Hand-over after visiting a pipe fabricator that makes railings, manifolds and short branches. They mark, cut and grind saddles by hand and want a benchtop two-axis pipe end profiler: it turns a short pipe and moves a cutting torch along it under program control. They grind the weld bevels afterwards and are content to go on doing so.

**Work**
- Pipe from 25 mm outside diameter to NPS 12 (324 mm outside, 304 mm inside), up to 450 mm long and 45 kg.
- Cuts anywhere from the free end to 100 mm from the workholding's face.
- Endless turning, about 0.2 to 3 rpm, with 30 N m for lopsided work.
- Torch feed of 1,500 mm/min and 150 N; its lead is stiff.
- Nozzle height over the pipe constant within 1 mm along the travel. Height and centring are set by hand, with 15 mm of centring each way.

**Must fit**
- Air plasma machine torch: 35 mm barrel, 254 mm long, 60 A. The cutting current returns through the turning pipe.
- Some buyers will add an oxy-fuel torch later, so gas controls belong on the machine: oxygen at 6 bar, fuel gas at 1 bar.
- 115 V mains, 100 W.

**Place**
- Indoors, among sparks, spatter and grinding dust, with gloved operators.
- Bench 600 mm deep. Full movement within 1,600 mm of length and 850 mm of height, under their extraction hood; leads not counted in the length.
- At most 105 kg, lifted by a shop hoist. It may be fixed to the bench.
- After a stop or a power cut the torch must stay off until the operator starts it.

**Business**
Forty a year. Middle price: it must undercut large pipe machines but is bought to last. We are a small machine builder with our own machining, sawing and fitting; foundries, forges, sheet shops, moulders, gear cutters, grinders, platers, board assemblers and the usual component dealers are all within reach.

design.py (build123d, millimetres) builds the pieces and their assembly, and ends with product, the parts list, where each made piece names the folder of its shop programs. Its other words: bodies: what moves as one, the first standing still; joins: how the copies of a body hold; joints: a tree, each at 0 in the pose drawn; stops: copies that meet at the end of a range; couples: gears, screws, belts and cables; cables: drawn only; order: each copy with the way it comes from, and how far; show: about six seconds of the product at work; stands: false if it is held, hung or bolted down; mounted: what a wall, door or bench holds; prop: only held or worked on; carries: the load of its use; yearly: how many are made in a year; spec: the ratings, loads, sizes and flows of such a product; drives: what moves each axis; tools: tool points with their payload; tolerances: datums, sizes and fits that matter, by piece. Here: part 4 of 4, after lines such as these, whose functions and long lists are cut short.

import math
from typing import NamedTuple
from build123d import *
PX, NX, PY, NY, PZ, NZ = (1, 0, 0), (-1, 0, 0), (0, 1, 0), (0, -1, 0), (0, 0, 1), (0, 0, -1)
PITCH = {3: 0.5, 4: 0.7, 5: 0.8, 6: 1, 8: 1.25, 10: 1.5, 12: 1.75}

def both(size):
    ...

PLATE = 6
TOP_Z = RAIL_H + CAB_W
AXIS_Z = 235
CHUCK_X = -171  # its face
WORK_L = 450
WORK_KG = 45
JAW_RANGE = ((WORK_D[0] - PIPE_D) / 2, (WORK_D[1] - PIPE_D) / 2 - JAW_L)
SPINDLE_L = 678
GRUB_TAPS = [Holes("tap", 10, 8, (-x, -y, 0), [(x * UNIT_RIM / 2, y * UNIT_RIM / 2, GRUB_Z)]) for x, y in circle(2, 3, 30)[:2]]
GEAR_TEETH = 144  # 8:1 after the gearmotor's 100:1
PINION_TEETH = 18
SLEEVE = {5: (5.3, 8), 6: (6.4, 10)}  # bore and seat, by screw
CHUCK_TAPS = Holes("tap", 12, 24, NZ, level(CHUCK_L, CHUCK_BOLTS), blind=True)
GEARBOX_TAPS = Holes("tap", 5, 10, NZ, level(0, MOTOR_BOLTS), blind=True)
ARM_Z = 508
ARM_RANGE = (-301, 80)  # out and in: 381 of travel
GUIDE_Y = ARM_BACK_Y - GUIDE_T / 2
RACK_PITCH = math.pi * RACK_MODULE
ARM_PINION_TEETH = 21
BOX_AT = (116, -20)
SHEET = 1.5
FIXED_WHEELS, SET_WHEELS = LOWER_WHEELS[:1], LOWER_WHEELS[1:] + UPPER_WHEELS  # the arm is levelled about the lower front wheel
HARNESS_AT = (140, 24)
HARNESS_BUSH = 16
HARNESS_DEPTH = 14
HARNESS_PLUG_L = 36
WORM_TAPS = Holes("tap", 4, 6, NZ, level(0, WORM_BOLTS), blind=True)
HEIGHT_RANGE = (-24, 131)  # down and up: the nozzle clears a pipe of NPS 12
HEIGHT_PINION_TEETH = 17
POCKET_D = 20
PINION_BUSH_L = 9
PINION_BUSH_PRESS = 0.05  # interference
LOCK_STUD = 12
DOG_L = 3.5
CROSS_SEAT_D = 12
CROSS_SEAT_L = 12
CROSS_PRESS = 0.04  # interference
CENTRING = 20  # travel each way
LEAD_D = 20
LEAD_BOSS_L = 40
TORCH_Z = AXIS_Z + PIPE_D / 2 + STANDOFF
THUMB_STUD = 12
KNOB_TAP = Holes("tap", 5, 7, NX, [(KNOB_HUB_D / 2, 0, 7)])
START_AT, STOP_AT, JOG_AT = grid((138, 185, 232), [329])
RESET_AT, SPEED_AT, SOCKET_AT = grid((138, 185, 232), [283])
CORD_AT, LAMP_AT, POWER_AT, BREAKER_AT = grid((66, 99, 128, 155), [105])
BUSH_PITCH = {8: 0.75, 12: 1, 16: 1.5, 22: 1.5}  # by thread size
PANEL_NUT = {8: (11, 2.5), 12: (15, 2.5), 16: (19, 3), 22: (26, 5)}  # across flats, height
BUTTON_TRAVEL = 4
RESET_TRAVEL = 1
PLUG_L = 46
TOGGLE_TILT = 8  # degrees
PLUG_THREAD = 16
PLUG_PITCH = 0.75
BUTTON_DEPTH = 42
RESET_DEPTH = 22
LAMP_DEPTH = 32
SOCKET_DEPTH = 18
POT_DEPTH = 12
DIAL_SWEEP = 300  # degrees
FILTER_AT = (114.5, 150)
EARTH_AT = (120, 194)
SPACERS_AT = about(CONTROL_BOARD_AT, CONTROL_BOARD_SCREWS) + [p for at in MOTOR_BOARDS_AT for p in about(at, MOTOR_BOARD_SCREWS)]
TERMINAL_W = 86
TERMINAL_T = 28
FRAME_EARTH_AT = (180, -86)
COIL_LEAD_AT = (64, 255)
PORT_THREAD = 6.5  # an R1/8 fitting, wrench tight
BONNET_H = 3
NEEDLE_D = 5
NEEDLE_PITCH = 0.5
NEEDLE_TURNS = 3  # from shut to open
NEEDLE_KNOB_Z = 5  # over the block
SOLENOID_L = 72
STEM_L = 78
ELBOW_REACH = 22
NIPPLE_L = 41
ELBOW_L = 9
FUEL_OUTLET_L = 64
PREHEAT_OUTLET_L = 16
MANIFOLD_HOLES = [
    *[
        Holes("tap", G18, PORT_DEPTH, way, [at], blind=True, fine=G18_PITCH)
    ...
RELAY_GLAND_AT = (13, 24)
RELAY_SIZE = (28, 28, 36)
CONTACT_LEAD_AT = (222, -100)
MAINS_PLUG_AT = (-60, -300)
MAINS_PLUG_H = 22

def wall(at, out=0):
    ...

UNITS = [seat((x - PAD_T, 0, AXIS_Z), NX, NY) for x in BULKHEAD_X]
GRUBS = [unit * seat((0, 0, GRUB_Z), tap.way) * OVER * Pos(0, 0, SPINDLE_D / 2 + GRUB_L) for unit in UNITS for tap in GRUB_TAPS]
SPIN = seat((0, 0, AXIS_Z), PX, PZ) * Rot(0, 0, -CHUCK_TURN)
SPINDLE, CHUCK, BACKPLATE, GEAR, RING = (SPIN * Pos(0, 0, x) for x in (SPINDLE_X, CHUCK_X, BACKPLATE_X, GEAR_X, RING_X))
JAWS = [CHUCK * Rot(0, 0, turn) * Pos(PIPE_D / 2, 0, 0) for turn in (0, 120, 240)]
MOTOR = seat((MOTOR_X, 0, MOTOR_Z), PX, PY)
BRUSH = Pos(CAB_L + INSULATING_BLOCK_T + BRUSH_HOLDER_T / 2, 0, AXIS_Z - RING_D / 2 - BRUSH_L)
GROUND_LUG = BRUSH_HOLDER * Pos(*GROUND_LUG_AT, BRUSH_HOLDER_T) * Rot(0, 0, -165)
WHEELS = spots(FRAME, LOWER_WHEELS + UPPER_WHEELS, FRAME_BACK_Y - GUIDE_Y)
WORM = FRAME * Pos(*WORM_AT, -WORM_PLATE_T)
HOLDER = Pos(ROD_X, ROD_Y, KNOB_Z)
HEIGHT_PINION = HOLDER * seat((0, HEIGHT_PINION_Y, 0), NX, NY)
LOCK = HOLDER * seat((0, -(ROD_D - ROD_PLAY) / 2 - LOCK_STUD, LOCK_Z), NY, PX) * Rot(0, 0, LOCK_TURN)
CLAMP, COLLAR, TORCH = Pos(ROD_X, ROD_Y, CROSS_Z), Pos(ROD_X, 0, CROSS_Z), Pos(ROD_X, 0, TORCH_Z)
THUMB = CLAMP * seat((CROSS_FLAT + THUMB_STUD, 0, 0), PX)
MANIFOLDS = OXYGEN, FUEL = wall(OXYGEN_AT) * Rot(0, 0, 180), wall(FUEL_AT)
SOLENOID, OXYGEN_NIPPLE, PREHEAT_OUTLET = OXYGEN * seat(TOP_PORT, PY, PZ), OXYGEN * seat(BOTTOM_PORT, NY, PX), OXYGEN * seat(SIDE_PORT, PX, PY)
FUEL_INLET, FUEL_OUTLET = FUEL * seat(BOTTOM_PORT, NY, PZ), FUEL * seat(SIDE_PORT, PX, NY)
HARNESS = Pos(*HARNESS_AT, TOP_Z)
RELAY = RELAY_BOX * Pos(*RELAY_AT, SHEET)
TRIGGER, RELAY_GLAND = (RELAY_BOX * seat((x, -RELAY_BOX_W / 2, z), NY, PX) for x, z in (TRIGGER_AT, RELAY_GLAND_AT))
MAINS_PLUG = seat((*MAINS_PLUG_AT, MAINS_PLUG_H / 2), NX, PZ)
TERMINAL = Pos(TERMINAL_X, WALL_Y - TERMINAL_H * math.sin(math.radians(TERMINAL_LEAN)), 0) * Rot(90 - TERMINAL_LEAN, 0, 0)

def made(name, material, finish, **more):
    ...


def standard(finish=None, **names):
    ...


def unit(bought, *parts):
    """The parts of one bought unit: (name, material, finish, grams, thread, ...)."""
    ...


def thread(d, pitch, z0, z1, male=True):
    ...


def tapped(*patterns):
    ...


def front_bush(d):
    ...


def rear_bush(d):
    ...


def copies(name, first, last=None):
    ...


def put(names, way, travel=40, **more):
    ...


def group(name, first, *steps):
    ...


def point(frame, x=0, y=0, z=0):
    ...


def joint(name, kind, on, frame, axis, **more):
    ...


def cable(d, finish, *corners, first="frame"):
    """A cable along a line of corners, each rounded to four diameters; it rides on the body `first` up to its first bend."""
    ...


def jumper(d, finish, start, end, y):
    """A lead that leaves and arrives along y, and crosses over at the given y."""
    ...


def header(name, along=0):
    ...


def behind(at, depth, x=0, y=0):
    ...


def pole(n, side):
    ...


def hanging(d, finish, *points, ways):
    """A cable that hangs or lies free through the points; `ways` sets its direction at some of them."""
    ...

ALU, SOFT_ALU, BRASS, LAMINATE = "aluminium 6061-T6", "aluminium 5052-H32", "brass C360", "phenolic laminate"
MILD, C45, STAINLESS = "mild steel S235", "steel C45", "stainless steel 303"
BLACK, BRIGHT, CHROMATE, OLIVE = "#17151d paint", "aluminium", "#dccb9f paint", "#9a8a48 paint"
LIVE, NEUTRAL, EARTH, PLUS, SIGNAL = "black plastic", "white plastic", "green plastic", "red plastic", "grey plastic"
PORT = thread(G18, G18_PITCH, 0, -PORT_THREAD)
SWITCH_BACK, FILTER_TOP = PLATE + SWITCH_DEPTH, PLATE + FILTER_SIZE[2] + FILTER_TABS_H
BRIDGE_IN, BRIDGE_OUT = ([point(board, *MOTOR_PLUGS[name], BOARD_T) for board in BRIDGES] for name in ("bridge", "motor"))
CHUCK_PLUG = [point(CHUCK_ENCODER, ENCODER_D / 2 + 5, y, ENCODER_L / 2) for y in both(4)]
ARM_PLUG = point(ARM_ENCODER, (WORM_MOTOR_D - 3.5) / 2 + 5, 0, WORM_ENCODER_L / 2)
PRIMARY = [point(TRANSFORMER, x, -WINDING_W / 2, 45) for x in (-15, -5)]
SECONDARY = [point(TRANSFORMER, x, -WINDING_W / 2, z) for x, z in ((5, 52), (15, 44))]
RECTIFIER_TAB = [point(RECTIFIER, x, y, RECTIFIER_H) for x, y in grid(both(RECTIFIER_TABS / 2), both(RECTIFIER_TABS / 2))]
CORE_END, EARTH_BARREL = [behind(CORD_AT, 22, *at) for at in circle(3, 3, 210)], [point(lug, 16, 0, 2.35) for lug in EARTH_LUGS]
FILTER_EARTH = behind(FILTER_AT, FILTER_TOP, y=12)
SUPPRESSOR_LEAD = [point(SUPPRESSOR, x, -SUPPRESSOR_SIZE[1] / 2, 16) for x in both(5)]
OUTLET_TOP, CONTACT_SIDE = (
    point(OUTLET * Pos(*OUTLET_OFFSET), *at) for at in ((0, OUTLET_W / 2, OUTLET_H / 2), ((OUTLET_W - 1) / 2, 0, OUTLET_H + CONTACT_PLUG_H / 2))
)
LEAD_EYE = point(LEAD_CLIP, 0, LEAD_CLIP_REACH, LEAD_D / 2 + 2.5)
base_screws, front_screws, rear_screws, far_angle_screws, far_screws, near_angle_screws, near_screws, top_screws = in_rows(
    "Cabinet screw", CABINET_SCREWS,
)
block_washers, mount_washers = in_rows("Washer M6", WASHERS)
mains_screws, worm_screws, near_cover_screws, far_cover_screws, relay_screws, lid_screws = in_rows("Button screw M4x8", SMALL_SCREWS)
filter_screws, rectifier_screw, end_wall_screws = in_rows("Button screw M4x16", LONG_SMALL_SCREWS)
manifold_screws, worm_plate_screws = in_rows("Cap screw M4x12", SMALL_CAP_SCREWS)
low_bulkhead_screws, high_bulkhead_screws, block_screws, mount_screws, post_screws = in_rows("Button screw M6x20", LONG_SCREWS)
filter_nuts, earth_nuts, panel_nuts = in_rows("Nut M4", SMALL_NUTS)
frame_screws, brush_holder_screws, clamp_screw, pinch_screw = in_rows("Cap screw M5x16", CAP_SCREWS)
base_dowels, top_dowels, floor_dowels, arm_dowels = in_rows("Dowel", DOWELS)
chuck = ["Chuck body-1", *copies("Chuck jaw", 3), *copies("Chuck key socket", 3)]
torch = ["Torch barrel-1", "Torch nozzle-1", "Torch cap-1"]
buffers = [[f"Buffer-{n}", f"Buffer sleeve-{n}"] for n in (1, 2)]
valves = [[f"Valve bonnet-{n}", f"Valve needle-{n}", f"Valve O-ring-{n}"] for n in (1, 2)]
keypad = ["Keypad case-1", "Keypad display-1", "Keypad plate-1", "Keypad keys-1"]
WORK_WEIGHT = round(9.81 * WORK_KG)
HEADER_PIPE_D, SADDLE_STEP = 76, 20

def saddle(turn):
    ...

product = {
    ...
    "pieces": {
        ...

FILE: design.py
        **made("Arm motor mount", ALU, BRIGHT), **made("Arm pinion", "alloy steel 42CrMo4", "blackened steel"),
        **made("V guide", "wear steel 450 HB", "bright steel"), **made("Arm bar", MILD, BLACK), **made("Arm rack", C45, "blackened steel"),
        **made("Nose block", ALU, BRIGHT), **made("Rack holder", ALU, "#5d6355 paint"),
        **made("Height pinion", C45, "blackened steel"), **made("Pinion bush", BRASS, "brass"), **made("Rack rod", STAINLESS, "stainless steel"),
        **made("Drag pad", LAMINATE, "#7a4a22 plastic"), **made("Drag spring", "stainless steel 304", "stainless steel"),
        **made("Rod clamp", BRASS, "brass"), **made("Cross rod", STAINLESS, "stainless steel"), **made("Torch clamp", BRASS, "brass"),
        **made("Manifold block", BRASS, "brass", threads=tapped(*MANIFOLD_HOLES)),
        **made("Relay chassis", SOFT_ALU, CHROMATE), **made("Relay lid", SOFT_ALU, CHROMATE),
        **made("Speed dial", SOFT_ALU, BRIGHT), **made("Jog plate", SOFT_ALU, "white paint"),
        **made("Board panel", "galvanised steel DX51D", "zinc steel"),
        **made("Control board", "FR4", "green plastic"), **made("Motor board", "FR4", "green plastic"),
        **standard(
            "stainless steel", Cabinet_screw="ISO7380 M6x12", Button_screw_M6x20="ISO7380 M6x20", Button_screw_M6x16="ISO7380 M6x16",
            Clip_screw="ISO7380 M6x8", Wheel_screw="ISO7380 M6x40", Rail_bolt="ISO7380 M8x20", Lug_bolt="ISO7380 M10x30", Arm_screw="ISO7380 M5x25",
            Button_screw_M4x8="ISO7380 M4x8", Button_screw_M4x16="ISO7380 M4x16", Board_screw="ISO7380 M3x6", Strip_screw="ISO7380 M3x16",
            Panel_screw="ISO7380 M4x12", Ear_screw="ISO7380 M5x16",
        ),
        **standard(
            "blackened steel", Tail_screw="ISO7380 M5x12", Bearing_bolt="ISO4762 M12x50", End_disc_screw="ISO4762 M8x25",
            Chuck_screw="ISO4762 M12x30", Gearbox_screw="ISO4762 M5x20", Buffer_screw="ISO4762 M6x16",
            Ground_screw="ISO4762 M8x16", Holder_screw="ISO4762 M5x40", Cap_screw_M5x16="ISO4762 M5x16",
            Cap_screw_M4x12="ISO4762 M4x12", Post_screw="ISO10642 M6x20", Gear_set_screw="ISO4026 M8x12", Ring_set_screw="ISO4026 M6x10",
            Set_screw_M5x6="ISO4026 M5x6", Pinion_set_screw="ISO4026 M4x5", Bearing_grub_screw="ISO4026 M10x10",
        ),
        **standard(
            Rail_nut="ISO4032 M8", Lug_nut="ISO7040 M10", Nut_M12="ISO7040 M12", Nut_M4="ISO4032 M4", Washer_M12="ISO7089 M12",
            Washer_M6="ISO7089 M6", Washer_M5="ISO7089 M5", Dowel="ISO2338 5x16", Board_spacer="STANDOFF M3x10", Lead_gland="GLAND M12",
        ),
        **unit("serrated lock washer DIN 6798 A, M4", ("Lock washer M4", "spring steel", "zinc steel", 0.12)),
        **unit("thick washer DIN 7349 M6, 6.4 x 17 x 3", ("Post washer", "steel", "zinc steel", 4.6)),
        **unit("thick washer 6.4 x 14 x 3", ("Wheel washer", "steel", "zinc steel", 2.9)),
        **{
            k: v for d, grams in zip(PANEL_NUT, (1.1, 1.7, 2.7, 8.4))
            for k, v in unit(
                f"panel nut M{d} x {BUSH_PITCH[d]}",
                (f"Panel nut M{d}", "brass", "nickel", grams, thread(d, BUSH_PITCH[d], 0, PANEL_NUT[d][1], False)),
            ).items()
        },
        **unit("dog point set screw ISO 4028 M6 x 10", ("Dog screw", "steel", "blackened steel", 1.3, thread(6, PITCH[6], 0, DOG_L - 9.5))),
        **unit("shaft circlip DIN 471 50 x 2, groove 47 x 2.15", ("Spindle circlip", "spring steel", "blackened steel", 9.8)),
        **unit("press-in compression limiter M6 x 10 for a 10 hole, steel", ("Sleeve M6", "steel", "zinc steel", 3.6)),
        **unit("press-in compression limiter M5 x 10 for an 8 hole, steel", ("Sleeve M5", "steel", "zinc steel", 2.2)),
        **unit(
            "rubber stop 16 x 11, bonded to a steel sleeve for M6", ("Buffer", "rubber NBR", "black rubber", 1.5),
            ("Buffer sleeve", "steel", "zinc steel", 4),
        ),
        **unit("flanged sintered bush 20 x 26 x 15, flange 32 x 3", ("Chuck pinion bush", "sintered bronze", "bronze", 27)),
        **unit("sintered bronze bush 16 x 20 x 10", ("Arm pinion bush", "sintered bronze", "bronze", 7.5)),
        **unit("parallel key DIN6885 A 12 x 8 x 50, steel C45", ("Backplate key", C45, "bright steel", 36)),
        **unit("parallel key DIN6885 A 12 x 8 x 28, steel C45", ("Gear key", C45, "bright steel", 19)),
        "Grommet": {
            "bought": "slit rubber grommet for a 20 hole in 6 plate, bore 5", "material": "rubber", "finish": "black rubber", "grams": 4,
        },
        **unit(
            "piloted four-bolt flange ball bearing, bore 50, locked by grub screws, as UCFC 210",
            ("Bearing housing", "cast iron", "green paint", 2000),
            ("Bearing outer ring", "bearing steel 100Cr6 with rubber seals", "bright steel", 429),
            ("Bearing inner ring", "bearing steel 100Cr6", "bright steel", 345, *tapped(*GRUB_TAPS)),
        ),
        **unit(
            "self-centring three-jaw scroll chuck 220, plain back", ("Chuck body", "steel", "bright steel", 16500, *tapped(CHUCK_TAPS)),
            ("Chuck jaw", "hardened steel", "bright steel", 820), ("Chuck key socket", "hardened steel", "blackened steel", 150),
        ),
        "Pipe": {"bought": "steel pipe 73 x 5.2, the work", "material": MILD, "finish": "#b9822f paint", "grams": 1430, "prop": True},
        **unit(
            "planetary gear motor 56 mm, brushed, 24 V, 100:1, 30 rpm, 10 N m, with spring-applied brake 24 V 6 W, 0.1 N m, and encoder",
            ("Chuck gearbox", "steel", "steel", 800, *tapped(GEARBOX_TAPS)), ("Chuck brake", "steel", "zinc steel", 150),
            ("Chuck motor", "steel", "grey zinc steel", 900), ("Chuck encoder", "PA6", "black plastic", 35), ("Chuck motor shaft", C45, "steel", 44),
        ),
        **unit(
            "worm gear motor 58 x 40, brushed, 24 V, 100:1, 30 rpm, 1.8 N m, with encoder",
            ("Arm gearbox", "zinc", "grey zinc steel", 230, *tapped(WORM_TAPS)),
            ("Arm motor", "steel", "zinc steel", 160), ("Arm encoder", "PA6", "black plastic", 12), ("Arm motor shaft", C45, "steel", 18),
        ),
        **unit(
            "V guide wheel, size 2, bore 10, sealed double-row ball bearing", ("V wheel", "bearing steel 100Cr6", "bright steel", 32),
            ("V wheel inner ring", "bearing steel 100Cr6", "bright steel", 8),
        ),
        **unit("copper-graphite earthing brush 16 x 22 with braid, 60 A", ("Ground brush", "copper graphite", "#4a3328 paint", 24)),
        **unit("cable lug 25 mm2, M8", ("Ground lug", "copper", "tin", 16)),
        **unit("crimp ring terminal M4", ("Earth lug", "copper", "tin", 1)),
        **unit("aluminium star grip 50, plain bore 10", ("Height knob", "aluminium", "#8c9086 paint", 65, *tapped(KNOB_TAP))),
        **unit("clamping lever M6 x 12 with brass tip, 38 long, chromed", ("Lock lever", "steel", "chrome", 29, thread(6, PITCH[6], 0, -LOCK_STUD))),
        **unit(
            "knurled thumb screw M5 x 12, with collar, head 20 x 11.5", ("Thumb screw", "brass", "brass", 17, thread(5, PITCH[5], 0, -THUMB_STUD)),
        ),
        **unit(
            "air plasma machine torch, barrel 35, 254 long, 60 A", ("Torch barrel", "stainless steel", "chrome", 620),
            ("Torch nozzle", "brass", "brass", 40), ("Torch cap", "bakelite", "black plastic", 110),
        ),
        **unit("P-clip for a 20 lead, M6", ("Lead clip", "steel", "zinc steel", 15)),
        **unit(
            "in-line solenoid valve 2/2 for oxygen, normally closed, R1/8, 24 V 5 W, with outlet elbow",
            ("Solenoid valve", "brass", "nickel", 90, PORT), ("Solenoid coil", "PA6", "black plastic", 60),
            ("Solenoid yoke", "steel", "zinc steel", 60),
        ),
        **unit(
            "screw-in needle valve G1/8 with face seal, for oxygen and fuel gas, 10 bar, packed stem, knob 18",
            ("Valve bonnet", "brass", "brass", 6.5, PORT, thread(NEEDLE_D, NEEDLE_PITCH, -PORT_THREAD, BONNET_H, False)),
            ("Valve needle", "brass", "brass", 17, thread(NEEDLE_D, NEEDLE_PITCH, -PORT_THREAD, NEEDLE_KNOB_Z)),
            ("Valve O-ring", "rubber FKM", "black rubber", 0.05),
        ),
        **unit("gas outlet union, R1/8 to 9/16-18", ("Preheat outlet", "brass", "brass", 24, PORT)),
        **unit("hose nipple 1/4 with nut, R1/8", ("Oxygen nipple", "brass", "brass", 40, PORT)),
        **unit("gas inlet stem with elbow, R1/8 to 9/16-18 left", ("Fuel inlet", "brass", "brass", 75, PORT)),
        **unit("gas outlet elbow with stem, R1/8 to 9/16-18 left", ("Fuel outlet", "brass", "brass", 100, PORT)),
        **unit("socket screw plug R1/8", ("Port plug", "brass", "brass", 3.5, PORT)),
        **unit(
            "latching stop button 22 mm, red head 32, 2 NC, 10 A", ("Stop switch", "PA6", "black plastic", 35, front_bush(22)),
            ("Stop button", "PA6", "red plastic", 9),
        ),
        **unit(
            "push button 22 mm, black, 1 NO", ("Start switch", "PA6", "black plastic", 30, front_bush(22)),
            ("Start button", "PA6", "black plastic", 3),
        ),
        **unit(
            "push button 12 mm, stainless, 1 NO", ("Reset switch", "stainless steel", "stainless steel", 8, front_bush(12)),
            ("Reset button", "stainless steel", "stainless steel", 2),
        ),
        **unit("four-way joystick switch, bush M12", ("Jog switch", "PA6", "black plastic", 25, rear_bush(12)), ("Jog lever", "brass", "chrome", 7)),
        **unit(
            "toggle switch M12, on-off, two-pole, 10 A 250 V", ("Power switch", "bakelite", "black plastic", 25, rear_bush(12)),
            ("Power lever", "brass", "chrome", 5),
        ),
        **unit(
            "thermal circuit breaker 1 A 250 V, bush M12", ("Breaker", "bakelite", "black plastic", 14, rear_bush(12)),
            ("Breaker button", "PA6", "white plastic", 1),
        ),
        **unit(
            "neon pilot lamp 115 V, 12 mm", ("Pilot lamp", "PA6", "#d8d8cc plastic", 5, front_bush(12)), ("Pilot lens", "PC", "#f0c090 plastic", 0.5),
        ),
        **unit(
            "rotary potentiometer 24 mm, 10k linear, long bush M8", ("Potentiometer", "steel", "zinc steel", 20, rear_bush(8)),
            ("Potentiometer shaft", "aluminium", BRIGHT, 2),
        ),
        **unit(
            "skirted push-on knob 38 for a flatted 6 shaft", ("Speed knob", "ABS", "black plastic", 9), ("Speed knob cap", "aluminium", BRIGHT, 0.5),
        ),
        **unit(
            "round panel socket M22, six pins, keyed",
            ("Round socket", "aluminium", OLIVE, 20, front_bush(22), thread(PLUG_THREAD, PLUG_PITCH, 8, -4, False)),
        ),
        **unit(
            "round cable plug, six pins, keyed, coupling ring M16 x 0.75",
            ("Terminal plug", "aluminium", OLIVE, 40, thread(PLUG_THREAD, PLUG_PITCH, 8, 0)),
        ),
        **unit(
            "round latching connector M16, six pins, keyed, 5 A", ("Harness socket", "PA6", "black plastic", 9, rear_bush(HARNESS_BUSH)),
            ("Harness plug", "PA6", "black plastic", 12),
        ),
        **unit("moulded mains plug NEMA 5-15P on a three-core cord", ("Mains plug", "PVC", "black plastic", 30)),
        **unit("brass cable gland M16 x 1.5, long thread", ("Cable gland", "brass", "nickel", 28, front_bush(16))),
        **unit(
            "surface connector 28, three pins, keyed, 24 V", ("Contact outlet", "PA6", "black plastic", 9),
            ("Contact plug", "PC", "#c98a3c plastic", 16),
        ),
        **unit("mains line filter 250 V 2 A", ("Line filter", "steel", "tin", 95), ("Line filter terminals", "PA6 V0", "black plastic", 12)),
        **unit("varistor surge suppressor 150 V", ("Surge suppressor", "PA6 V0", "red plastic", 22)),
        **unit(
            "mains transformer 115 V to 19 V, 100 VA, with thermal fuse", ("Transformer", "steel", "dark grey paint", 1650),
            ("Transformer bobbin", "PA6 V0", "#d8c890 plastic", 350),
        ),
        **unit("bridge rectifier KBPC2502, 25 A 200 V", ("Rectifier", "aluminium", BRIGHT, 14), ("Rectifier potting", "epoxy", "black plastic", 6)),
        **unit("terminal strip, 3 poles, 4 mm2, 450 V", ("Terminal strip", "PA6 V0", "white plastic", 12)),
        **unit("flange-mount power relay, coil 24 V 1 W, 1 NO 20 A", ("Torch relay", "PA6", "black plastic", 45)),
        **unit(
            "handheld serial terminal, 20 keys, 5 V", ("Keypad case", "ABS", "#20282a plastic", 220), ("Keypad display", "PC", "#26402c plastic", 20),
            ("Keypad plate", "PC", "white plastic", 1), ("Keypad keys", "PC", "#dfe9f2 plastic", 10),
        ),
    },
    "bodies": {
        "frame": ["Base plate-1"],
        "chuck": [
            "Spindle-1", "Spindle circlip-1", *copies("Bearing inner ring", 2), *copies("Bearing grub screw", 4), "Backplate key-1", "Gear key-1",
            "Backplate-1", "End disc-1", *copies("End disc screw", 2),
            *copies("Chuck screw", 3), "Chuck body-1", *copies("Chuck key socket", 3), "Spindle gear-1", "Gear set screw-1", "Ground ring-1",
            *copies("Ring set screw", 2),
        ],
        **{f"jaw {n}": [f"Chuck jaw-{n}"] for n in (1, 2, 3)},
        "pipe": ["Pipe-1"],
        "chuck motor": ["Chuck motor shaft-1", "Chuck drive pinion-1", *copies("Pinion set screw", 2)],
        "arm": [
            "V guide-1", "Arm bar-1", "Arm rack-1", *copies("Arm screw", 6), *copies("Tail screw", 2), *arm_dowels, "Nose block-1",
            *sum(buffers, []), *copies("Buffer screw", 2), "Rack holder-1", *copies("Holder screw", 2), *copies("Ear screw", 2), "Pinion bush-1",
            "Dog screw-1", "Drag pad-1", "Drag spring-1",
        ],
        "arm motor": ["Arm motor shaft-1", "Arm pinion-1", "Pinion set screw-3"],
        **{f"wheel {n}": [f"V wheel-{n}"] for n in range(1, 5)},
        "torch height": ["Rack rod-1", "Rod clamp-1", *clamp_screw],
        "height knob": ["Height pinion-1", "Height knob-1", "Set screw M5x6-1"],
        "height lock": ["Lock lever-1"],
        "torch centring": ["Cross rod-1", "Torch clamp-1", *pinch_screw, *torch],
        "centring lock": ["Thumb screw-1"],
        "oxygen valve": ["Valve needle-1"],
        "fuel valve": ["Valve needle-2"],
        "stop": ["Stop button-1"],
        "start": ["Start button-1"],
        "reset": ["Reset button-1"],
        "power": ["Power lever-1"],
        "jog": ["Jog lever-1"],
        "speed": ["Potentiometer shaft-1", "Speed knob-1", "Speed knob cap-1"],
    },
    "joins": [
        *[
            [dowel, piece, "press"]
            for row, piece in ((base_dowels, "Base plate-1"), (top_dowels, "Top plate-1"), (floor_dowels, "Drive floor-1"), (arm_dowels, "V guide-1"))
            for dowel in row
        ],
        *[[spacer, "Board panel-1", "press"] for spacer in copies("Board spacer", len(SPACERS_AT))],
        ["Pinion bush-1", "Rack holder-1", "press"], ["Cross rod-1", "Torch clamp-1", "press"], ["Torch clamp-1", "Torch barrel-1", "clamp"],
        ["Speed knob-1", "Potentiometer shaft-1", "press"],
        ["Chuck pinion bush-1", "Chuck motor mount-1", "press"], ["Arm pinion bush-1", "Arm motor mount-1", "press"],
        *[[sleeve, "Chuck motor mount-1", "press"] for d in SLEEVE for sleeve in copies(f"Sleeve M{d}", 4)],
        ["Grommet-1", "Drive floor-1", "snap"], ["Spindle circlip-1", "Spindle-1", "snap"],
    ],
    "joints": [
        joint("chuck", "hinge", "frame", UNITS[0], PX),
        *[
            joint(f"jaw {n}", "slide", "chuck", jaw, jaw.x_axis.direction, range=JAW_RANGE, holds_by=[f"Chuck jaw-{n}", "Chuck body-1"])
            for n, jaw in enumerate(JAWS, 1)
        ],
        joint("pipe", "slide", "chuck", CHUCK, NX, range=[0, 60], loose=True),  # the work, which is loose only while the jaws are open
        joint("chuck motor", "hinge", "frame", MOTOR, PX),
        # Both axes count from where they stand at power-up or reset; a buffer ends the arm's travel each way, within the bridge's current limit
        joint("arm", "slide", "frame", Pos(BOX_AT[0], GUIDE_Y, ARM_Z), PX, range=ARM_RANGE),
        joint("arm motor", "hinge", "frame", WORM, PY),
        *[joint(f"wheel {n}", "hinge", "frame", wheel, PY) for n, wheel in enumerate(WHEELS, 1)],
        joint("height lock", "screw", "arm", LOCK, NY, pitch=PITCH[6], range=[0, 9 * 360], comes_out=True),
        joint(
            "torch height", "slide", "arm", HOLDER, PZ, range=HEIGHT_RANGE, after={"arm": -120, "height lock": 90},
            holds_by=["Lock lever-1", "Rack rod-1"],
        ),
        joint("height knob", "hinge", "arm", HEIGHT_PINION, NX),
        joint("centring lock", "screw", "torch height", THUMB, PX, pitch=PITCH[5], range=[0, 16 * 360], comes_out=True),
        joint(
            "torch centring", "slide", "torch height", CLAMP, PY, range=both(CENTRING), after={"centring lock": 90},
            holds_by=["Thumb screw-1", "Cross rod-1"],
        ),
        *[
            joint(name, "screw", "frame", block, NY, pitch=NEEDLE_PITCH, range=[-360 * NEEDLE_TURNS, 0])
            for name, block in (("oxygen valve", OXYGEN), ("fuel valve", FUEL))
        ],
        joint("stop", "slide", "frame", wall(STOP_AT), PY, range=[0, BUTTON_TRAVEL], holds_by=["Stop button-1", "Stop switch-1"]),
        joint("start", "slide", "frame", wall(START_AT), PY, range=[0, BUTTON_TRAVEL]),
        joint("reset", "slide", "frame", wall(RESET_AT), PY, range=[0, RESET_TRAVEL]),
        joint("power", "hinge", "frame", wall(POWER_AT, 3), NX, range=[0, 2 * TOGGLE_TILT], holds_by=["Power lever-1", "Power switch-1"]),
        joint("jog", "ball", "frame", wall(JOG_AT, 3), NY, range=both(TOGGLE_TILT), holds_by=["Jog lever-1", "Jog switch-1"]),
        joint("speed", "hinge", "frame", wall(SPEED_AT), PY, range=both(DIAL_SWEEP / 2), holds_by=["Potentiometer shaft-1", "Potentiometer-1"]),
    ],
    "stops": [
        *[{"joint": "arm", "at": end, "between": [f"Buffer-{n}", f"Drive end wall-{n}"]} for n, end in enumerate(reversed(ARM_RANGE), 1)],
        *[{"joint": "torch height", "at": end, "between": ["Rack rod-1", "Dog screw-1"]} for end in HEIGHT_RANGE],
        *[{"joint": "torch centring", "at": end, "between": ["Cross rod-1", "Thumb screw-1"]} for end in both(CENTRING)],
        *[
            {"joint": name, "at": -360 * NEEDLE_TURNS, "between": [f"Valve needle-{n}", f"Manifold block-{n}"]}
            for n, name in ((1, "oxygen valve"), (2, "fuel valve"))
        ],
        *[{"joint": name, "at": 0, "between": [f"Valve needle-{n}", f"Valve bonnet-{n}"]} for n, name in ((1, "oxygen valve"), (2, "fuel valve"))],
    ],
    "couples": [
        {"follows": "chuck motor", "drive": "chuck", "ratio": -GEAR_TEETH / PINION_TEETH, "between": ["Chuck drive pinion-1", "Spindle gear-1"]},
        {
            "follows": "arm motor", "drive": "arm", "ratio": 360 / (RACK_PITCH * ARM_PINION_TEETH),
            "between": ["Arm pinion-1", "Arm rack-1"],
        },
        {
            "follows": "height knob", "drive": "torch height", "ratio": 360 / (RACK_PITCH * HEIGHT_PINION_TEETH),
            "between": ["Height pinion-1", "Rack rod-1"],
        },
        *[{"follows": f"wheel {n}", "drive": "arm", "friction": True, "between": [f"V wheel-{n}", "V guide-1"]} for n in range(1, 5)],
    ],
    "drives": [  # after the losses in mesh and bush; the peaks are what the bridges' current limits allow, the speeds those without load
        {"joint": "chuck", "by": ["Chuck gearbox-1", "Chuck motor shaft-1"], "rated": 30, "peak": 65, "speed": 22.5, "brake": True},
        {"joint": "arm", "by": ["Arm gearbox-1", "Arm motor shaft-1"], "rated": 150, "peak": 280, "speed": 33, "brake": False},
    ],
    "tools": [{"on": "Torch nozzle-1", "at": TORCH.position, "payload_kg": 1}, {"on": "Chuck body-1", "at": CHUCK.position, "payload_kg": WORK_KG}],
    "carries": [{"on": copies("Chuck jaw", 3), "newtons": WORK_WEIGHT}],
    # 115 V AC, 1 A: cord, breaker, power switch, line filter, terminal strip, transformer; the lamp and the suppressor lie across it.
    # Earth: the cord's core has the first nut of the control wall's stud; wires from the second nut go to the base plate and the line filter.
    # 24 V DC, 4 A: transformer and rectifier to the control board's "supply" header, fused there. 5 V, 0.5 A: converter on the control board.
    # Motor rail, 24 V: from the control board through the latching stop button; it feeds both motor boards and the hold-in relay.
    # Torch rail, 24 V, 0.3 A: behind the hold-in relay, which only the start button pulls in, and which drops with the stop button or the mains;
    # it feeds the solenoid and the torch relay, each through a fuse of 0.5 A of its own.
    # Chuck motor (limited to 2.1 A) and arm motor (1.1 A): one motor board each; their encoders go to the control board's two encoder headers.
    # The control board holds the two motors to 2.1 A together.
    # The chuck's brake is fed from the motor rail through its motor board, in the motor's lead, and opens only while the motor holds the chuck.
    # The arm's motor and encoder share one lead, which is plugged into a socket in the top plate.
    # Start, reset and jog go to "buttons", the potentiometer to "speed", the keypad through its socket to "terminal".
    # The torch relay hangs on "contact" and closes the trigger socket. The plasma source feeds the torch lead and the ground lead.
    "cables": [
        # mains
        cable(
            7, "black rubber", point(MAINS_PLUG, z=-45), (25, MAINS_PLUG_AT[1], MAINS_PLUG_H / 2), (CORD_AT[0], -218, 3.5), behind(CORD_AT, -53),
            behind(CORD_AT, 22),
        ),
        jumper(2, LIVE, CORE_END[0], behind(BREAKER_AT, SWITCH_BACK, y=-9), -106),
        jumper(2, NEUTRAL, CORE_END[1], behind(POWER_AT, SWITCH_BACK, -5, -10), -118),
        cable(2, EARTH, CORE_END[2], CORE_END[2] + (0, 12, 0), (CORD_AT[0], EARTH_BARREL[0].Y, EARTH_AT[1]), EARTH_BARREL[0]),
        cable(
            2, EARTH, EARTH_BARREL[1],
            *[(146, y, z) for y, z in ((EARTH_BARREL[1].Y, EARTH_AT[1]), (FRAME_EARTH_AT[1], EARTH_AT[1]), (FRAME_EARTH_AT[1], EARTH_BARREL[2].Z))],
            EARTH_BARREL[2],
        ),
        cable(
            2, EARTH, EARTH_BARREL[1], *[(150, y, EARTH_AT[1] - 3) for y in (EARTH_BARREL[1].Y, -108)],
            (FILTER_EARTH.X, -108, FILTER_EARTH.Z), FILTER_EARTH,
        ),
        jumper(2, LIVE, behind(BREAKER_AT, SWITCH_BACK, y=9), behind(POWER_AT, SWITCH_BACK, 5, -10), -120),
        *[
            jumper(2, core, behind(POWER_AT, SWITCH_BACK, 5 * n, 10), behind(FILTER_AT, FILTER_TOP, 10 * n, -12), -118)
            for n, core in ((1, LIVE), (-1, NEUTRAL))
        ],
        *[
            jumper(2, core, behind(POWER_AT, SWITCH_BACK, 5 * n, 10), behind(LAMP_AT, LAMP_DEPTH, -2.5 * n), 3 * n - 114)
            for n, core in ((1, LIVE), (-1, NEUTRAL))
        ],
        *[jumper(2, core, behind(FILTER_AT, FILTER_TOP, 10 * n, 12), pole(n, -1), -75) for n, core in ((1, LIVE), (-1, NEUTRAL))],
        *[jumper(2, core, pole(n, 1), SUPPRESSOR_LEAD[n > 0], 3 * n - 11) for n, core in ((1, LIVE), (-1, NEUTRAL))],
        *[jumper(2, core, pole(n, 1), PRIMARY[n > 0], -1) for n, core in ((1, LIVE), (-1, NEUTRAL))],
        # 24 V
        *[
            cable(2.4, "yellow plastic", end, (end.X, tab.Y, end.Z), (tab.X, tab.Y, end.Z), tab)
            for end, tab in zip(SECONDARY, (RECTIFIER_TAB[2], RECTIFIER_TAB[1]))
        ],
        *[
            cable(2.4, core, tab, (tab.X, tab.Y, pin.Z), (pin.X, -100, pin.Z), pin)
            for core, tab, pin in ((PLUS, RECTIFIER_TAB[3], header("supply", -2)), ("blue plastic", RECTIFIER_TAB[0], header("supply", 2)))
        ],
        *[jumper(2.4, PLUS, header("stop") + (0, 0, 2 * n), behind(STOP_AT, BUTTON_DEPTH, y=-5 * n), -88 - 2 * n) for n in both(1)],
        # controls
        jumper(3, SIGNAL, header("buttons", 7), behind(START_AT, BUTTON_DEPTH), -108),
        jumper(3, SIGNAL, header("buttons", 2), behind(RESET_AT, RESET_DEPTH), -118),
        jumper(4, SIGNAL, header("buttons", -5), behind(JOG_AT, SWITCH_BACK), -112),
        jumper(3, SIGNAL, header("speed"), behind(SPEED_AT, PLATE + POT_DEPTH), -126),
        jumper(4, SIGNAL, header("terminal"), behind(SOCKET_AT, SOCKET_DEPTH), -122),
        # chuck axis
        jumper(3, SIGNAL, header("chuck bridge"), BRIDGE_IN[0], -120),
        jumper(4, PLUS, BRIDGE_OUT[0], CHUCK_PLUG[0], -80),
        jumper(4, SIGNAL, header("chuck encoder"), CHUCK_PLUG[1], -95),
        # arm axis
        jumper(3, SIGNAL, header("arm bridge"), BRIDGE_IN[1], -120),
        *[
            cable(3.5, core, pin, (pin.X, -70, pin.Z), (pin.X, -70, 320), (end.X, end.Y, 320), end)
            for core, pin, end in (
                (PLUS, BRIDGE_OUT[1], point(HARNESS, 2.5, 0, -PLATE - HARNESS_DEPTH)),
                (SIGNAL, header("arm encoder"), point(HARNESS, -2.5, 0, -PLATE - HARNESS_DEPTH)),
            )
        ],
        cable(4.5, "black rubber", point(HARNESS, z=HARNESS_PLUG_L), (*HARNESS_AT, ARM_PLUG.Z), (ARM_PLUG.X, HARNESS_AT[1], ARM_PLUG.Z), ARM_PLUG),
        # solenoid, contact output and relay box
        cable(
            3, "black rubber", header("solenoid"), header("solenoid") + (0, 30, 0), behind(COIL_LEAD_AT, 48), behind(COIL_LEAD_AT, -38),
            point(SOLENOID, 28, 0, 34), point(SOLENOID, 15, 0, 34),
        ),
        cable(
            4, "black rubber", header("contact"), header("contact") + (0, 47, 0), (*CONTACT_LEAD_AT, 300), (*CONTACT_LEAD_AT, TOP_Z + 24),
            (OUTLET_TOP.X, OUTLET_TOP.Y, TOP_Z + 24), OUTLET_TOP,
        ),
        cable(
            5, SIGNAL, CONTACT_SIDE, CONTACT_SIDE + (85, 0, 0), point(RELAY_GLAND, z=38), point(RELAY_GLAND, z=-34),
            point(RELAY, -RELAY_SIZE[0] / 2, 6, RELAY_GLAND_AT[1] - SHEET),
        ),
        cable(3, "black rubber", point(TRIGGER, z=-SOCKET_DEPTH), point(TRIGGER, z=-31), point(RELAY, -RELAY_SIZE[0] / 2, 3, 8)),
        # keypad
        hanging(
            5, "#d8d8cc plastic", behind(SOCKET_AT, -PLUG_L), (248, -234, 270), (274, -226, 234), (284, -220, 188), (265, -218, 110), (281, -221, 36),
            (258, -262, 3), (205, -280, 3),
            (168, -262, 14), (128, -260, 47), (109, -254, 26), (140, -222, 3), (205, -198, 2.5), (320, -199, 2.5),
            point(TERMINAL, -TERMINAL_W / 2, 12, TERMINAL_T / 4),
            ways={0: NY, 6: (-1, -1, 0), 7: NX, 11: (2, 1, 0), -2: PX, -1: PX},
        ),
        # cutting current
        cable(3, "copper", BRUSH.position, point(BRUSH, z=-68), point(BRUSH, 29, -3, -68), point(GROUND_LUG, 20, 6, 6)),
        hanging(
            9, "black rubber", point(GROUND_LUG, 32, 0, 6), (630, -66, 122), (690, -80, 80), (765, -85, 30), (860, -85, 4.5), (1040, -85, 4.5),
            ways={0: GROUND_LUG.x_axis.direction, -2: PX},
        ),
        cable(
            LEAD_D, "black rubber", point(TORCH, LEAD_BOSS_L, 0, ARM_Z - TORCH_Z), (-250, 0, ARM_Z), (-115, 95, 455), (-15, 190, 380), (110, 205, 25),
            (290, 205, 25),
            (340, LEAD_EYE.Y, LEAD_EYE.Z), (660, LEAD_EYE.Y, LEAD_EYE.Z), (730, 75, 398), (1010, 60, LEAD_D / 2), (1070, 60, LEAD_D / 2),
            first="torch centring",
        ),
    ],
    # Medium thread lock goes on all set screws, and on the screws of the end disc, both drives, the arm, the torch head and the rotary ground.
    # The taper gas fittings go in with a sealant that is fit for oxygen. Gear teeth are greased.
    # The drive box's end walls are pushed against its frame before their screws are tightened.
    # The rear eccentrics tilt the arm against its droop, until the torch runs parallel to the spindle; the arm's backlash is set after that.
    # A thin spanner reaches the lower one from above, between the drive frame and the rack.
    # The spigots bear the spindle's load, so the bearing bolts take only 9 N m over their lock nuts' running torque, which spares the laminate.
    # The leads are plugged in through the far side, whose wall goes on last.
    "order": [
        {"put": ["Base plate-1"]},
        put(base_dowels, PZ), put(copies("Long angle", 2), PZ), put(base_screws[:8], NZ),
        *[
            group(
                f"bearing {n}", f"Bulkhead-{n}", put(f"Bearing pad-{n}", NX),
                put([f"Bearing {part}-{n}" for part in ("housing", "outer ring", "inner ring")], NX),
                *[put(copies(name, 4 * n - 3, 4 * n), NX, 60) for name in ("Insulating bush", "Washer M12", "Bearing bolt")],
                put(copies("Nut M12", 4 * n - 3, 4 * n), PX),
            )
            for n in (1, 2)
        ],
        put("@bearing 1", PZ), put("@bearing 2", PZ), put(low_bulkhead_screws, NZ),
        put(copies("Foot rail", 2), NZ), put(copies("Rail bolt", 6), NZ), put(copies("Rail nut", 6), PZ),
        put(["Transformer-1", "Transformer bobbin-1"], PZ), put(["Rectifier-1", "Rectifier potting-1"], PZ),
        put(["Surge suppressor-1", "Terminal strip-1"], PZ),
        put("Lock washer M4-3", PZ), put("Earth lug-3", PZ), put([*mains_screws, *rectifier_screw, *copies("Strip screw", 2)], PZ, 100),
        group("chuck motor mount", "Chuck motor mount-1", put(["Chuck pinion bush-1", *copies("Sleeve M6", 4)], PX), put(copies("Sleeve M5", 4), NX)),
        group(
            "chuck drive", ["Chuck gearbox-1", "Chuck motor-1", "Chuck brake-1", "Chuck encoder-1", "Chuck motor shaft-1"], put("@chuck motor mount", PX),
            put("Chuck drive pinion-1", PX), put(copies("Washer M5", 4), PX, 50), put(copies("Gearbox screw", 4), PX, 70),
            put(copies("Pinion set screw", 2), NY),
        ),
        put("@chuck drive", PX, 280), put(mount_washers, PX), put(mount_screws, PX),
        group("spindle", "Spindle-1", put("Spindle circlip-1", NX, 140)),
        put("@spindle", NX, SPINDLE_L), *[put(f"Bearing grub screw-{n}", grub.z_axis.direction) for n, grub in enumerate(GRUBS, 1)],
        put("Gear key-1", SPIN.x_axis.direction),
        put("Spindle gear-1", PX, 110), put("Gear set screw-1", SPIN.x_axis.direction),
        group(
            "front", "Front plate-1", put("Lifting lug-1", NX), put("Lug bolt-1", NX), put("Lug nut-1", PX), put(copies("Short angle", 4), PX),
            put(front_screws, NX),
        ),
        put("@front", NX, 150),
        group(
            "rear", "Rear plate-1", put("Lifting lug-2", PX), put("Lug bolt-2", PX), put("Lug nut-2", NX), put(copies("Short angle", 5, 8), NX),
            put(rear_screws, PX),
        ),
        put("@rear", PX, 90), put(base_screws[8:], NZ),
        group(
            "oxygen set", "Manifold block-1", put(valves[0], NY), put("Preheat outlet-1", NX), put("Oxygen nipple-1", PZ),
            put(["Solenoid valve-1", "Solenoid coil-1", "Solenoid yoke-1"], NZ),
        ),
        group("fuel set", "Manifold block-2", put("Port plug-1", PZ), put("Fuel outlet-1", PX), put("Fuel inlet-1", NZ), put(valves[1], NY)),
        group(
            "control wall", "Control wall-1", put("Long angle-4", PY), put(near_angle_screws, NY),
            group("panel", "Board panel-1", put(copies("Board spacer", len(SPACERS_AT)), NY)), put("@panel", PY),
            put(copies("Panel screw", 7), NY), put(panel_nuts, PY),
            put(["Control board-1", *copies("Motor board", 2)], PY), put(copies("Board screw", len(SPACERS_AT)), PY),
            put(filter_screws, NY), put(["Line filter-1", "Line filter terminals-1"], PY),
            put(filter_nuts, PY), put("Lead gland-1", PY),
            *[put(name, PY) for n, nut in enumerate(earth_nuts, 1) for name in (f"Lock washer M4-{n}", f"Earth lug-{n}", nut)],
            *[put([f"{name} switch-1", f"{name} button-1"], NY, 60) for name in ("Start", "Stop", "Reset")],
            put(["Pilot lamp-1", "Pilot lens-1"], NY), put(["Round socket-1", "Cable gland-1"], NY),
            put([*copies("Panel nut M22", 3), "Panel nut M16-1", *copies("Panel nut M12", 2)], PY),
            put(["Jog switch-1", "Jog lever-1"], PY, 60), put(["Power switch-1", "Power lever-1"], PY), put(["Breaker-1", "Breaker button-1"], PY),
            put(["Potentiometer-1", "Potentiometer shaft-1"], PY), put(["Jog plate-1", "Speed dial-1"], NY, 50),
            put([*copies("Panel nut M12", 3, 5), "Panel nut M8-1"], NY, 50), put(["Speed knob-1", "Speed knob cap-1"], NY),
            put("@oxygen set", NY), put("@fuel set", NY), put(manifold_screws, PY),
        ),
        put("@control wall", NY, 60), put(near_screws, NY), put("Contact outlet-1", NY), put("Button screw M6x16-1", NY),
        group(
            "top", "Top plate-1", put(top_dowels, NZ), put(["Lead gland-2", "Harness socket-1"], NZ), put("Panel nut M16-3", PZ),
            put(copies("Post", 4), PZ), put(copies("Post washer", 4), NZ), put(post_screws, NZ),
        ),
        put("@top", PZ, 60), put(high_bulkhead_screws, PZ),
        group("far wall", "Far wall-1", put("Long angle-3", NY), put(far_angle_screws, PY)),
        put("@far wall", PY, 60), put(far_screws, PY), put(top_screws, PZ), put("Harness plug-1", PZ),
        put("Backplate key-1", SPIN.x_axis.direction),
        group("chuck", chuck, put("Backplate-1", PX), put(copies("Chuck screw", 3), PX)),
        put("@chuck", NX, 80), put("End disc-1", NX, 140), put(copies("End disc screw", 2), NX, 160),
        put("Ground ring-1", PX), *[put(f"Ring set screw-{n}", axis.direction) for n, axis in ((1, RING.x_axis), (2, RING.y_axis))],
        group(
            "rotary ground", "Brush holder-1", put("Insulating block-1", NX), put(brush_holder_screws, NX), put("Brush spring-1", PZ),
            put("Ground brush-1", PZ),
        ),
        put("@rotary ground", NZ), put(block_washers, PX), put(block_screws, PX),
        put("Ground lug-1", PX), put("Ground screw-1", PX),
        group(
            "drive", "Drive floor-1", put(floor_dowels, PZ), put("Drive frame-1", PZ), put(frame_screws, NZ), put("Grommet-1", PZ),
            put("Drive end wall-1", NX), put("Drive end wall-2", PX), put(end_wall_screws, NZ),
        ),
        put("@drive", PZ), put(copies("Post screw", 4), PZ),
        put(["Plain wheel bush-1", *copies("Eccentric wheel bush", len(SET_WHEELS))], NY),
        *[put([f"V wheel-{n}", f"V wheel inner ring-{n}"], NY) for n in range(1, 5)],
        put(copies("Wheel washer", 4), NY), put(copies("Wheel screw", 4), NY),

        group(
            "rack holder", "Rack holder-1", put("Rack rod-1", PZ, 220), put("Dog screw-1", PX), put("Height pinion-1", NX),
            put("Pinion bush-1", NX), put("Drag pad-1", PX),
        ),
        group(
            "arm", "V guide-1", put(arm_dowels, PY), put(["Arm rack-1", "Nose block-1"], PY), put("Arm bar-1", NY),
            put(copies("Arm screw", 6), NY), put(copies("Tail screw", 2), PY), put(buffers[0], PY), put("Buffer screw-1", PY),
        ),
        put("@arm", NX, 620), put(buffers[1], PY), put("Buffer screw-2", PY),  # the tail's buffer goes on once the arm is fed in
        group("arm motor mount", "Arm motor mount-1", put("Arm pinion bush-1", NY)),
        group(
            "arm drive", ["Arm gearbox-1", "Arm motor-1", "Arm encoder-1", "Arm motor shaft-1"], put("@arm motor mount", NY),
            put("Arm pinion-1", NY), put(worm_screws, NY), put("Pinion set screw-3", PZ),
        ),
        put("@arm drive", PY, 110), put(worm_plate_screws, PY),
        put("Drag spring-1", NX), put("@rack holder", NX), put(copies("Holder screw", 2), NX, 60), put(copies("Ear screw", 2), NY),
        put("Height knob-1", NX), put("Set screw M5x6-1", NY), put("Lock lever-1", NY),
        put("Rod clamp-1", NZ), put(clamp_screw, NY),
        group("torch clamp", "Torch clamp-1", put("Cross rod-1", NY)), put("@torch clamp", PY, 90), put("Thumb screw-1", PX),
        put(torch, PZ, 70), put(pinch_screw, NX), put("Lead clip-1", PY), put("Clip screw-1", PY),
        put("Drive cover-1", PZ, 140), put(near_cover_screws, NY), put(far_cover_screws, PY),  # once the arm is levelled with its torch on
        group("relay chassis", "Relay chassis-1", put(["Round socket-2", "Cable gland-2"], NY), put(["Panel nut M22-4", "Panel nut M16-2"], PY, 25)),
        put("@relay chassis", PZ), put("Torch relay-1", PZ, 60), put(relay_screws, PZ), put("Relay lid-1", PY, 70), put(lid_screws, PZ),
        put(["Contact plug-1", "Terminal plug-1"], NY), put(keypad, NY), put("Mains plug-1", PZ), put("Pipe-1", NX, 60),
    ],
    "show": [
        {"move": {"arm": -200, "height lock": 90}, "seconds": 1},
        {"move": {"torch height": 50}, "seconds": 0.5},
        {"move": {"arm": saddle(0), "torch height": 0}, "seconds": 1.1},
        {"move": {"height lock": 0, "speed": 90}, "seconds": 0.3},
        *[{"move": {"chuck": turn, "arm": saddle(turn)}, "seconds": 0.2, "steady": True} for turn in range(SADDLE_STEP, 361, SADDLE_STEP)],
        {"move": {"arm": 0, "speed": 0}, "seconds": 0.5},
    ],
    "tolerances": {
        "Pinion bush": {"features": [{"at": [0, 0, PINION_BUSH_L / 2], "d": POCKET_D + PINION_BUSH_PRESS, "size": "js7"}]},
        "Cross rod": {"features": [{"at": [0, 0, -CROSS_SEAT_L / 2], "d": CROSS_SEAT_D + CROSS_PRESS, "size": "js6"}]},
        "together": [["Base plate", "Bulkhead"], ["Top plate", "Bulkhead"], ["Drive floor", "Drive frame"], ["V guide", "Arm rack"]],
    },
    "stands": False,
    "mounted": copies("Foot rail", 2),
    "spec": {
        "grams": 91000, "size": [965, None, None], "volts": 115, "watts": 100,
        "loads": [
            {"on": "Chuck body-1", "newtons": WORK_WEIGHT, "way": NZ, "at": (CHUCK_X - WORK_L / 2, 0, AXIS_Z)},
            {"joint": "chuck", "newton_metres": 30}, {"joint": "arm", "newtons": 150},
        ],
        "flows": [
            # Cutting oxygen runs straight through its block to the solenoid. Preheat oxygen and fuel gas are set and shut by hand.
            {"of": "oxygen", "bar": 6, "in": point(OXYGEN_NIPPLE, z=NIPPLE_L - 2), "out": point(SOLENOID, ELBOW_REACH - 6, 0, SOLENOID_L)},
            {
                "of": "oxygen", "bar": 6, "in": point(OXYGEN_NIPPLE, z=NIPPLE_L - 2), "out": point(PREHEAT_OUTLET, z=PREHEAT_OUTLET_L - 6),
                "open": {"oxygen valve": 0}, "shut": {"oxygen valve": -360 * NEEDLE_TURNS},
            },
            {
                "of": "fuel gas", "bar": 1, "in": point(FUEL_INLET, ELBOW_REACH - 6, 0, STEM_L),
                "out": point(FUEL_OUTLET, FUEL_OUTLET_L - 6, 0, ELBOW_L), "open": {"fuel valve": 0}, "shut": {"fuel valve": -360 * NEEDLE_TURNS},
            },
        ],
    },
}
